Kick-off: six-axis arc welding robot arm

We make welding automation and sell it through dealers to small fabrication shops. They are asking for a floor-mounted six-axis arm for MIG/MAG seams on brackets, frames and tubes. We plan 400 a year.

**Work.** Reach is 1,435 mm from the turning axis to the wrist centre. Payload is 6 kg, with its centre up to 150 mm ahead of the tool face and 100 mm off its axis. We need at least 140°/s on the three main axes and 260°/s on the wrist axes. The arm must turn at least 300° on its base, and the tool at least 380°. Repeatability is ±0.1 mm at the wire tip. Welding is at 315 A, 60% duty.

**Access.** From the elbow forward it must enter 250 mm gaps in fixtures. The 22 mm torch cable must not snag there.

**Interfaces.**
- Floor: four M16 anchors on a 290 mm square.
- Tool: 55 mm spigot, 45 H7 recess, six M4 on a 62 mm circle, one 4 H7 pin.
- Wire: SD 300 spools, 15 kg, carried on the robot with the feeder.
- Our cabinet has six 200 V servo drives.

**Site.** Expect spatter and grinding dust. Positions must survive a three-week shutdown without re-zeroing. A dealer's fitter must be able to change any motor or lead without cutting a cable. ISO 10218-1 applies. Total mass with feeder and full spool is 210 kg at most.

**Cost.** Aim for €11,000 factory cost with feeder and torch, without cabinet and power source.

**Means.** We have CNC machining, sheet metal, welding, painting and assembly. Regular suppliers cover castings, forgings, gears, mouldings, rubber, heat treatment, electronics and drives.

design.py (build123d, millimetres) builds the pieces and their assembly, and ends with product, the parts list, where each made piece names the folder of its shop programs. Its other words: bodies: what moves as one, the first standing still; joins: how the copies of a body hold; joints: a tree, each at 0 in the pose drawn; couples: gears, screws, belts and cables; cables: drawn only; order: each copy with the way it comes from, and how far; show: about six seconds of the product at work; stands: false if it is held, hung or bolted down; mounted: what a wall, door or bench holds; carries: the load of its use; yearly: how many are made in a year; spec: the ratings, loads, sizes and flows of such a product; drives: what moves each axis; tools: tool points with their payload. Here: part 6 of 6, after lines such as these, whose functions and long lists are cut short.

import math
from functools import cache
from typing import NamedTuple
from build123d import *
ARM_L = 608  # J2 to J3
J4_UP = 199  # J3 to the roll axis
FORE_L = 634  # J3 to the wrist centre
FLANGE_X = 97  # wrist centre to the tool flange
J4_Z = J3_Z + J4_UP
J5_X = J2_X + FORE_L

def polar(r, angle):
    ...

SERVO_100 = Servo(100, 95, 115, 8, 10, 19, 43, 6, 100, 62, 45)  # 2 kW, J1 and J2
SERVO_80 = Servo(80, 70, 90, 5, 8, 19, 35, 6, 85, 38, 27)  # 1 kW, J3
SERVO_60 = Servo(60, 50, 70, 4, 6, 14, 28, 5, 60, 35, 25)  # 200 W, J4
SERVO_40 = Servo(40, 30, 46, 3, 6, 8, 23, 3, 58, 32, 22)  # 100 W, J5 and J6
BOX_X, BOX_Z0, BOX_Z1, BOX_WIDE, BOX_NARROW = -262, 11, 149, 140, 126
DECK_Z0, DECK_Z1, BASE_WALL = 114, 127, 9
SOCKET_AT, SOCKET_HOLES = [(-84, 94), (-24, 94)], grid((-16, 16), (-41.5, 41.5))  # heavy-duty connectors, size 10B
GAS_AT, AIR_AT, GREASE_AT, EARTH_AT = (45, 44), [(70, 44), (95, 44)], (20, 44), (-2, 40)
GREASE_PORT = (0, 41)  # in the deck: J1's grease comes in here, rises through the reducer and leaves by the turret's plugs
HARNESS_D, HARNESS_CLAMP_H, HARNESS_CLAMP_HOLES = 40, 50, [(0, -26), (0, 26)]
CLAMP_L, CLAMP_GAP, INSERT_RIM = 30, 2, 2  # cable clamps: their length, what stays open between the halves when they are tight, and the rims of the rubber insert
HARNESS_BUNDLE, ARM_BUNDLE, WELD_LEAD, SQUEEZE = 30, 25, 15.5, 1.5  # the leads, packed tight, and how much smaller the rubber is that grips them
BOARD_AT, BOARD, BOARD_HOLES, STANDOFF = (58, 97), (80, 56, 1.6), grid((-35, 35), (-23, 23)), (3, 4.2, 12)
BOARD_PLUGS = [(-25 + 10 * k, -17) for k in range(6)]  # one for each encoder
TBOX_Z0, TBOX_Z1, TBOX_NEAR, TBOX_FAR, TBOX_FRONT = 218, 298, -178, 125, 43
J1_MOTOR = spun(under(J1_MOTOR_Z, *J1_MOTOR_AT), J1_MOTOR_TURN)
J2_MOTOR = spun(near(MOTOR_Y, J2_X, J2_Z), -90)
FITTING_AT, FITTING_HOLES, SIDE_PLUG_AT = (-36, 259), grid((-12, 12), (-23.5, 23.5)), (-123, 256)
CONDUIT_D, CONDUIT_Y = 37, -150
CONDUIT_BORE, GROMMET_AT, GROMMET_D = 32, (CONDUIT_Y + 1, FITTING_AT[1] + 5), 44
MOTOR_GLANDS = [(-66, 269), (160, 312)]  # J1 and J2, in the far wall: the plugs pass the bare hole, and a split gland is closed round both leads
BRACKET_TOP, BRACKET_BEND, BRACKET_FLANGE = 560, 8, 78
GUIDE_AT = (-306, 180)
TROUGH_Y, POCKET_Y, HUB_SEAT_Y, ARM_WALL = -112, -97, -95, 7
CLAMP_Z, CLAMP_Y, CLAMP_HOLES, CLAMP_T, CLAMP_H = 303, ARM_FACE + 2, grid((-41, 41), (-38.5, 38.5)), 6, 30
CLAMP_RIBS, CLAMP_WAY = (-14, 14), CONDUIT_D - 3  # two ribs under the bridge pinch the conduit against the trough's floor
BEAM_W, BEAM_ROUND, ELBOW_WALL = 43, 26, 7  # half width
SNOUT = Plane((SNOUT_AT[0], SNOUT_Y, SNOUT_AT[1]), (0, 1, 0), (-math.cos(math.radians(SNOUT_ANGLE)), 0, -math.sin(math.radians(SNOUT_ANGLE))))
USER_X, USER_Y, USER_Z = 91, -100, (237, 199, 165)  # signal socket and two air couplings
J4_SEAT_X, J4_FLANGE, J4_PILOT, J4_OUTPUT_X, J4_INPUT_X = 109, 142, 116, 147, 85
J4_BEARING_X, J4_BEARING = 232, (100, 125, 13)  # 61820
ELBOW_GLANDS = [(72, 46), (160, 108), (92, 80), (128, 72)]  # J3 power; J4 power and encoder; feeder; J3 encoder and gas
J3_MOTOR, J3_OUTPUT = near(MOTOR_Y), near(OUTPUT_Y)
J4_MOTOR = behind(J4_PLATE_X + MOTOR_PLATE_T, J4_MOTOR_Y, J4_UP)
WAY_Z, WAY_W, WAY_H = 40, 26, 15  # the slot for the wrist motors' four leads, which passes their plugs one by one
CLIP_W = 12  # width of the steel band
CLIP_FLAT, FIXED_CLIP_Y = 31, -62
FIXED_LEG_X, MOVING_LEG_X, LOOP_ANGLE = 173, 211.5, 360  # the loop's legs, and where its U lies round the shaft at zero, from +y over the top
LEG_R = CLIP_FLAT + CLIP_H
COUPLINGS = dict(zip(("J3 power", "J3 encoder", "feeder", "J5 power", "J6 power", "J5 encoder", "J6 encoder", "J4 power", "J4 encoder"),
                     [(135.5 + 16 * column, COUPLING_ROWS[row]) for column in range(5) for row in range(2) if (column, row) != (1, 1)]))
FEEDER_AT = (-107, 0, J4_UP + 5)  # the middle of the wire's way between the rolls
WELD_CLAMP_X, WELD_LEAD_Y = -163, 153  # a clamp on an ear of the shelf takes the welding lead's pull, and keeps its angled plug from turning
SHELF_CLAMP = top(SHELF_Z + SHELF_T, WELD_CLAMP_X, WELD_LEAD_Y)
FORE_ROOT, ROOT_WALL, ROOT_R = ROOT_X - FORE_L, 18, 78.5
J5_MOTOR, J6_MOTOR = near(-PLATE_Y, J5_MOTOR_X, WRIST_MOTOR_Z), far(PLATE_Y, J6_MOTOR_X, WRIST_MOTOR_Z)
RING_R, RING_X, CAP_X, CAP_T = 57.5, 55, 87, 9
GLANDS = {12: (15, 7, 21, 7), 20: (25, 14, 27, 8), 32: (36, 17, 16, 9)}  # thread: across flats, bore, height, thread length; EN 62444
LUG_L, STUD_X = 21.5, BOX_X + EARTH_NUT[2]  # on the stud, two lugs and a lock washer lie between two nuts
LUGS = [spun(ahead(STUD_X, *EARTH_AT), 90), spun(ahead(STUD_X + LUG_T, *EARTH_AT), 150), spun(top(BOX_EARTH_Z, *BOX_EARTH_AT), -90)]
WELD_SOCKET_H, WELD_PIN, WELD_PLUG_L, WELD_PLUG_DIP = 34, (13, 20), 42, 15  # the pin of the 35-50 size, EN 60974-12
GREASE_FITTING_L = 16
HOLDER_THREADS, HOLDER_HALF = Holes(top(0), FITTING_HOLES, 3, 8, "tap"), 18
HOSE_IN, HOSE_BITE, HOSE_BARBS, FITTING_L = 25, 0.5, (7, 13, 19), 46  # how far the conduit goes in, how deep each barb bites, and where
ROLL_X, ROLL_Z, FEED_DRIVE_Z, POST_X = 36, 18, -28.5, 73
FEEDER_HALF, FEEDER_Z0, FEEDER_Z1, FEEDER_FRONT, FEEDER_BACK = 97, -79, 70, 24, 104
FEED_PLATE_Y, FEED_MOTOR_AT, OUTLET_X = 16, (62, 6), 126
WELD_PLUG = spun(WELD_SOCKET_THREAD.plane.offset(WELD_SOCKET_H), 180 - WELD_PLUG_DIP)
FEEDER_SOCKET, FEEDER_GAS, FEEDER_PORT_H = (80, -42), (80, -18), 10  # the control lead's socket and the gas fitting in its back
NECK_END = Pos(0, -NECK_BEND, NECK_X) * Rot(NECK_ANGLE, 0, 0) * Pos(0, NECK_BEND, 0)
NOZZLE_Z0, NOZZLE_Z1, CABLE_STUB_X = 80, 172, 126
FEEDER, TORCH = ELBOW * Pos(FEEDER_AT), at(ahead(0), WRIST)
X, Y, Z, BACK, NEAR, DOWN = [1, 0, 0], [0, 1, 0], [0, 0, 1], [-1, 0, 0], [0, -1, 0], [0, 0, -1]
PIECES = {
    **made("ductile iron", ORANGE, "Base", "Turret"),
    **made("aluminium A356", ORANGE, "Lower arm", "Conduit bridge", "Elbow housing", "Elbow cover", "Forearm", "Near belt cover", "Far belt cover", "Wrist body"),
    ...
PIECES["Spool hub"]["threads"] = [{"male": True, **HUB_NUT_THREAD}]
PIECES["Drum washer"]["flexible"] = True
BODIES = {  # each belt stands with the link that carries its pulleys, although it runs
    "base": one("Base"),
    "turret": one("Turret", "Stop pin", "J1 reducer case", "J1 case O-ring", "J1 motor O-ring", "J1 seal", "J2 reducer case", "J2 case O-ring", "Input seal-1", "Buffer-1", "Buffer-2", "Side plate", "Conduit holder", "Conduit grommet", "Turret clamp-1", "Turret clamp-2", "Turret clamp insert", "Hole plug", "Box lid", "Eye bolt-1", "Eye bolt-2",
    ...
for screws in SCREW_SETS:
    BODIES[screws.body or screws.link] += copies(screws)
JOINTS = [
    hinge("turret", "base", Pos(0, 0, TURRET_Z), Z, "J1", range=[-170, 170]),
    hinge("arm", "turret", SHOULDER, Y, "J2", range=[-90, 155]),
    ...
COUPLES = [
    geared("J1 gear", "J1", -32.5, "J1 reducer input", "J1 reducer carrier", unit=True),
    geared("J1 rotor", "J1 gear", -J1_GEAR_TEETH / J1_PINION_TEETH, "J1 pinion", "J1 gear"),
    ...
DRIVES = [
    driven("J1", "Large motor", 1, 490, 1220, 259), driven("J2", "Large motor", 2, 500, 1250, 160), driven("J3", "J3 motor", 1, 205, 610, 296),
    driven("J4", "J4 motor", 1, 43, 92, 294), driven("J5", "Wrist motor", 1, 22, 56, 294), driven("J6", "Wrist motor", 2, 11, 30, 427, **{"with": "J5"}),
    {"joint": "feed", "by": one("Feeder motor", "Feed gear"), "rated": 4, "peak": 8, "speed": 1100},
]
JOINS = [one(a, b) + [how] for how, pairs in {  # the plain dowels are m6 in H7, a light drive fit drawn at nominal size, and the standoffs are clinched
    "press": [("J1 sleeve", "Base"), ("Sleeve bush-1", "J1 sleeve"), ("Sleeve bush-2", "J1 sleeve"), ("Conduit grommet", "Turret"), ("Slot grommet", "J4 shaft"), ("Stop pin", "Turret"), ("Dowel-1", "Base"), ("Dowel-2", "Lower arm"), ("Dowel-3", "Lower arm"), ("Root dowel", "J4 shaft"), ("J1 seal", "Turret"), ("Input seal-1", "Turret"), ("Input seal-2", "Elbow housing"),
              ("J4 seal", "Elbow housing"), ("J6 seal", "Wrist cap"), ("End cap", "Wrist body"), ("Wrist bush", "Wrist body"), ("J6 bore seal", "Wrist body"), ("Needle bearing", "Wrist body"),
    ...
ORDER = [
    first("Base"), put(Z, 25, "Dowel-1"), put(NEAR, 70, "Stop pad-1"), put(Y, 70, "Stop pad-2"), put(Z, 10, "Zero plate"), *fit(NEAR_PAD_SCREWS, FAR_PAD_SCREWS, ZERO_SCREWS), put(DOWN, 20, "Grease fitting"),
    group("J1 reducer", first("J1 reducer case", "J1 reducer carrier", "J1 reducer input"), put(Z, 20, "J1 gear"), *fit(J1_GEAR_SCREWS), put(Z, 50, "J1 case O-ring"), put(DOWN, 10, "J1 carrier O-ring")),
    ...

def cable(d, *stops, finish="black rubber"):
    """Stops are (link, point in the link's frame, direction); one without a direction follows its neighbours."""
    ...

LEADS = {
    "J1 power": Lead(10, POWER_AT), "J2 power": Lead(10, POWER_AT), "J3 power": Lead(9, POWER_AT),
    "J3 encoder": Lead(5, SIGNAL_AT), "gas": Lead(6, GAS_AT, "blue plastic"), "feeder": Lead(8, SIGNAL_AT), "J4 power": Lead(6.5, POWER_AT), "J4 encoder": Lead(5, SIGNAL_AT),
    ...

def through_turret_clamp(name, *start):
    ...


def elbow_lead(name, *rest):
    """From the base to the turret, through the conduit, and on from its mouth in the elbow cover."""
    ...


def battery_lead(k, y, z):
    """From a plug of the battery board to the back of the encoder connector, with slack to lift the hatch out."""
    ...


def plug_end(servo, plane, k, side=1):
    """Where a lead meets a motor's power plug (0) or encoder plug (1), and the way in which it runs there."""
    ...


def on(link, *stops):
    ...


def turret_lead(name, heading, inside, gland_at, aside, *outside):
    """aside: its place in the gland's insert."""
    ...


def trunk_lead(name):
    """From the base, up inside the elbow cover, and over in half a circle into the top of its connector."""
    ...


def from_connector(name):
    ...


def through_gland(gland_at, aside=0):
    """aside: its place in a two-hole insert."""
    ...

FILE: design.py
def short_lead(name, *stops):
    return cable(LEADS[name].d, *on("elbow", from_connector(name), *stops))


def into_lug(k, way=-1):
    return LUGS[k].from_local_coords((LUG_L, 0, 2)), LUGS[k].x_dir * way


def round_shaft(r, x, angle, heading, further=0):
    """A stop at radius r round the J4 shaft, and so much further round it; heading: 0 along the shaft, 90 round it."""
    (y, z), (along, across) = polar(1, angle + math.degrees(further / r)), polar(1, heading)
    return Vector(x, r * y, J4_UP + r * z), (along, -across * z, across * y)


def wrist_lead(name, layer, aside, plane, k):
    """From its connector through the rolling loop, the slot in the shaft's head and the forearm's root, and under the motors up to a plug."""
    (end, way), inner, low = plug_end(SERVO_40, plane, k, plane.z_dir.Y), FORE_ROOT + ROOT_WALL, 31.2
    r, out = LEG_R + layer * LEAD_STEP, LEAD_STEP * (1 - 2 * k)  # the power leads take the outside of the U
    x0, x1 = FIXED_LEG_X - out, MOVING_LEG_X + out
    u, last = (x1 - x0) / 2, J4_BEARING_X + 3 - x1
    fixed = [from_connector(name), *[((x0, FIXED_CLIP_Y + y, J4_UP - r), Y) for y in (-CLIP_W, CLIP_W)], *[round_shaft(r, x0, angle, 90) for angle in range(270, LOOP_ANGLE, 45)]]
    turn = [round_shaft(r, x0 + u - polar(u, angle)[0], LOOP_ANGLE, 90 - angle, polar(u, angle)[1]) for angle in range(0, 181, 45)]
    back = [round_shaft(r, x1, angle, -90) for angle in range(LOOP_ANGLE - 45, 179, -45)]
    slot = [round_shaft(r, x1 + last - polar(last, angle)[0], 90, angle - 90, out + last - polar(last, angle)[1]) for angle in (0, 45, 90)]
    return cable(LEADS[name].d, *on("elbow", *fixed, *turn), *on("forearm", *[(point - Vector(FORE_L, 0, J4_UP), heading) for point, heading in back + slot],
                 ((inner, aside, WAY_Z - 3), (1, 0, -0.15)), ((inner + 26, (aside + end.Y) / 2, low), (1, (end.Y - aside) / 40, 0)), ((end.X - end.Z + low, end.Y, low), X), (end, way)))


def liner_turn(angle):
    """A stop on the liner's slack turn, which stands across the arm above the spool."""
    y, z = polar(LOOP_R, angle)
    return (GUIDE_AT[0] + angle / 30, GUIDE_AT[1] - LOOP_R + y, LOOP_Z + z), (0, -z, y)


def user_line(name, bend, z, inside):
    return elbow_lead(name, *on("elbow", *bend, ((USER_X + 12, USER_Y, z), BACK), ((USER_X + inside, USER_Y, z), BACK)))


def to_feeder(port, out):
    """Under the shelf and round its far edge into the back of the feeder."""
    x, z = FEEDER_AT[0] + port[0], FEEDER_AT[2] + port[1]
    return ((x + 50, out - 15, 62), (-1, 0.3, 0)), ((x, out, 112), Z), ((x, FEEDER_BACK + FEEDER_PORT_H, z), NEAR)


J3_GLAND, J4_GLAND, FEEDER_GLAND, SHARED_GLAND = ELBOW_GLANDS
BRIDGE_Y, GLAND_Y, LOOP_R, LOOP_Z = TROUGH_Y - CLAMP_WAY / 2, BEAM_W + GLANDS[20][2], 170, 860
TRUNK_BENDS = (28.5, 18)  # the radius with which the harness turns into each row of connectors
LEAD_STEP = 2.8  # of each wrist lead from the middle of their bundle, either way
WELD_TAIL = Vector(FEEDER_AT) + WELD_PLUG.from_local_coords((WELD_PLUG_L, 0, WELD_LEAD_Y - FEEDER_BACK - WELD_SOCKET_H))
CONDUIT_BOW_Y = -188  # between bridge and gland the conduit bows outward, which leaves it slack over the whole of J3
CONDUIT = [  # it crosses J2 and J3 on their axes
    *on("turret", ((FITTING_AT[0] - HOLDER_HALF, CONDUIT_Y, FITTING_AT[1]), X), ((FITTING_AT[0] + HOLDER_HALF, CONDUIT_Y, FITTING_AT[1]), X), ((TBOX_FRONT, *GROMMET_AT), (1, 0, 0.17))),
    *on("arm", ((3, CONDUIT_Y, -20), Z), ((1, CONDUIT_Y + 3, 130), (0, 0.07, 1)), ((0, BRIDGE_Y, CLAMP_Z - 40), Z), ((0, BRIDGE_Y, CLAMP_Z + 40), Z), ((-4, CONDUIT_BOW_Y + 12, 480), (0, -0.33, 1)), ((-6, CONDUIT_BOW_Y, ARM_L - 25), (0, 0.15, 1))),
    *on("elbow", (SNOUT.origin, -SNOUT.z_dir), (SNOUT.offset(-HOSE_IN).origin, -SNOUT.z_dir))]
CABLES = [
    cable(CONDUIT_D, *CONDUIT, finish="#2a2a2a plastic"),  # polyurethane hose 32 x 37
    # the torch cable on the roll axis, with a bow that J5 takes up, and the wire's liner, with a turn that J2 and J3 take up
    cable(22, *on("elbow", ((FEEDER_AT[0] + OUTLET_X, 0, J4_UP), X), ((J4_OUTPUT_X, 0, J4_UP), X)), *on("forearm", ((FORE_ROOT + ROOT_WALL, 0, 0), X), ((-230, 35, 0), X), ((-110, 13, 0), (1, -0.2, 0))), ("wrist", (RING_X, 0, 0), X), ("flange", (CABLE_STUB_X, 0, 0), X)),
    cable(4, *on("turret", ((*GUIDE_AT, BRACKET_TOP + 12), Z), *[liner_turn(angle) for angle in range(0, 361, 90)]), *on("elbow", ((-330, 0, FEEDER_AT[2]), X), ((FEEDER_AT[0] - POST_X - 23, 0, FEEDER_AT[2]), X)), finish="white plastic"),
    cable(6, *on("base", ((BOX_X + 4, *GREASE_AT), X), ((-150, GREASE_PORT[1], 78), X), ((-20, GREASE_PORT[1], 78), X), ((*GREASE_PORT, DECK_Z0 - GREASE_FITTING_L), Z)), finish="white plastic"),
    cable(3.5, *on("base", ((BOX_X + 4, SOCKET_AT[0][0], 70), X), ((BOX_X + 24, -62, 74), Y), ((STUD_X + 8, EARTH_AT[0] - 16, 82), (-0.4, 1, 0)), into_lug(0)), finish="green plastic"),
    cable(3.5, *through_turret_clamp("earth", into_lug(1, 1), ((STUD_X + 22, -38, 58), X)), *on("turret", ((-110, -106, 250), X), ((-94, -90, 246), Y), ((-94, -62, 242), Y), into_lug(2)), finish="green plastic"),
    *[battery_lead(k, BOARD_AT[0] + y + 1, BOARD_AT[1] + z) for k, (y, z) in enumerate(BOARD_PLUGS)],
    # J1 and J2 motors
    turret_lead("J1 power", 172, [], MOTOR_GLANDS[0], (-3, 0), plug_end(SERVO_100, J1_MOTOR, 0)),
    turret_lead("J1 encoder", 180, [], MOTOR_GLANDS[0], (5, 0), ((-58, 88, 304), Z), plug_end(SERVO_100, J1_MOTOR, 1)),
    turret_lead("J2 power", -25, [((118, -20, 280), (1, 0.3, 0.15))], MOTOR_GLANDS[1], (3, 0), ((170, 86, 331), (0.37, 0.5, 1)), plug_end(SERVO_100, J2_MOTOR, 0)),
    turret_lead("J2 encoder", -15, [((110, -16, 272), (1, 0.1, 0.3))], MOTOR_GLANDS[1], (-5, 0), plug_end(SERVO_100, J2_MOTOR, 1)),
    # the welding lead's end, from its clamp to its plug
    cable(WELD_LEAD, *on("elbow", *[(SHELF_CLAMP.from_local_coords((x, 0, HARNESS_CLAMP_H / 2)), X) for x in (-CLAMP_L / 2 - INSERT_RIM, CLAMP_L / 2)], (WELD_TAIL, -WELD_PLUG.x_dir))),
    # to the plug bracket, and from there down the beam to the J3 and J4 motors and the feeder
    *[trunk_lead(name) for name in COUPLINGS],
    short_lead("J3 power", ((134, -68, 138), (0, 1, -0.9)), ((128, -34, 112), (-0.5, 1, -0.9)), ((90, -4, 62), (-1, 0.6, -1)), *through_gland(J3_GLAND), plug_end(SERVO_80, J3_MOTOR, 0)),
    short_lead("J3 encoder", ((138, -78, 132), (0.1, 1, -0.8)), ((140, -34, 110), (0, 1, -0.6)), *through_gland(SHARED_GLAND, -3), plug_end(SERVO_80, J3_MOTOR, 1)),
    short_lead("feeder", ((151, -89, 147), (0, 0.6, -1)), ((146, -40, 118), (-0.3, 1, -0.5)), *through_gland(FEEDER_GLAND), *to_feeder(FEEDER_SOCKET, 150)),
    short_lead("J4 power", ((192, -76, 146), (-0.3, 1, -0.9)), ((176, -30, 124), (-0.3, 1, -0.3)), *through_gland(J4_GLAND, 3), plug_end(SERVO_60, J4_MOTOR, 0)),
    short_lead("J4 encoder", ((186, -82, 140), (-0.4, 1, -0.7)), ((168, -30, 122), (-0.3, 1, -0.3)), *through_gland(J4_GLAND, -3.5), plug_end(SERVO_60, J4_MOTOR, 1)),
    # gas, user socket and air
    elbow_lead("gas", *on("elbow", ((140, -142, 152), (1, 0.5, 0)), ((160, -100, 140), (0.1, 1, -0.3)), ((156, -34, 116), (-0.2, 1, -0.6)), *through_gland(SHARED_GLAND, 3), *to_feeder(FEEDER_GAS, 165))),
    user_line("user", [((126, -140, 186), (0.15, 0, 1)), ((127, -120, 229), (-0.3, 1, 0.7))], USER_Z[0], 5),
    user_line("air 1", [((121, -136, 168), (0.1, 0, 1)), ((118, -116, 197), (-0.1, 1, 0.3))], USER_Z[1], 8),
    user_line("air 2", [((125, -130, 158), (0.1, 1, 0.4))], USER_Z[2], 8),
    # wrist motors
    wrist_lead("J6 encoder", 1, -9, J6_MOTOR, 1), wrist_lead("J5 power", -1, -3.2, J5_MOTOR, 0), wrist_lead("J6 power", 1, 3.2, J6_MOTOR, 0), wrist_lead("J5 encoder", -1, 9, J5_MOTOR, 1),
]

product = {
    "name": "Six-axis hollow-wrist arc welding robot",
    "yearly": 400,
    "pieces": PIECES, "bodies": BODIES, "joins": JOINS, "joints": JOINTS, "couples": COUPLES, "drives": DRIVES, "order": ORDER,
    "tools": [{"on": "Tool flange-1", "at": [J5_X + FLANGE_X, 0, J4_Z], "payload_kg": 6}],
    "cables": CABLES,
    "show": [
        {"move": {"J1": -50, "J2": 28, "J3": 8, "J4": 25, "J5": 30, "J6": -40}, "seconds": 1.4},
        {"move": {"J1": 10, "J2": 36, "J3": -2, "J4": -25, "J5": 40, "J6": 40, "feed": -1080, "spool": 147}, "seconds": 2.2, "steady": True},
        {"move": {"J1": 45, "J2": -15, "J3": -20, "J4": 130, "J5": -60, "J6": 190}, "seconds": 1.3},
        {"move": {"J1": 0, "J2": 0, "J3": 0, "J4": 0, "J5": 0, "J6": 0}, "seconds": 1.2},
    ],
    "stands": False, "mounted": ["Base-1"],
    "carries": [{"on": ["Shelf-1"], "newtons": 150}, {"on": ["Spool spindle-1"], "newtons": 200}, {"on": ["Tool flange-1"], "newtons": 60}],
    "spec": {"grams": 187000,
             "volts": 200,
             "flows": [{"of": "shielding gas", "bar": 1, "bore": 2,  # only its way through the torch; up to there it runs in hoses, which are among the cables
                        "in": list((TORCH * Pos(0, 0, CABLE_STUB_X + 3)).position), "out": list((TORCH * NECK_END * Pos(6, 0, NOZZLE_Z1 - 8)).position)}]},
}
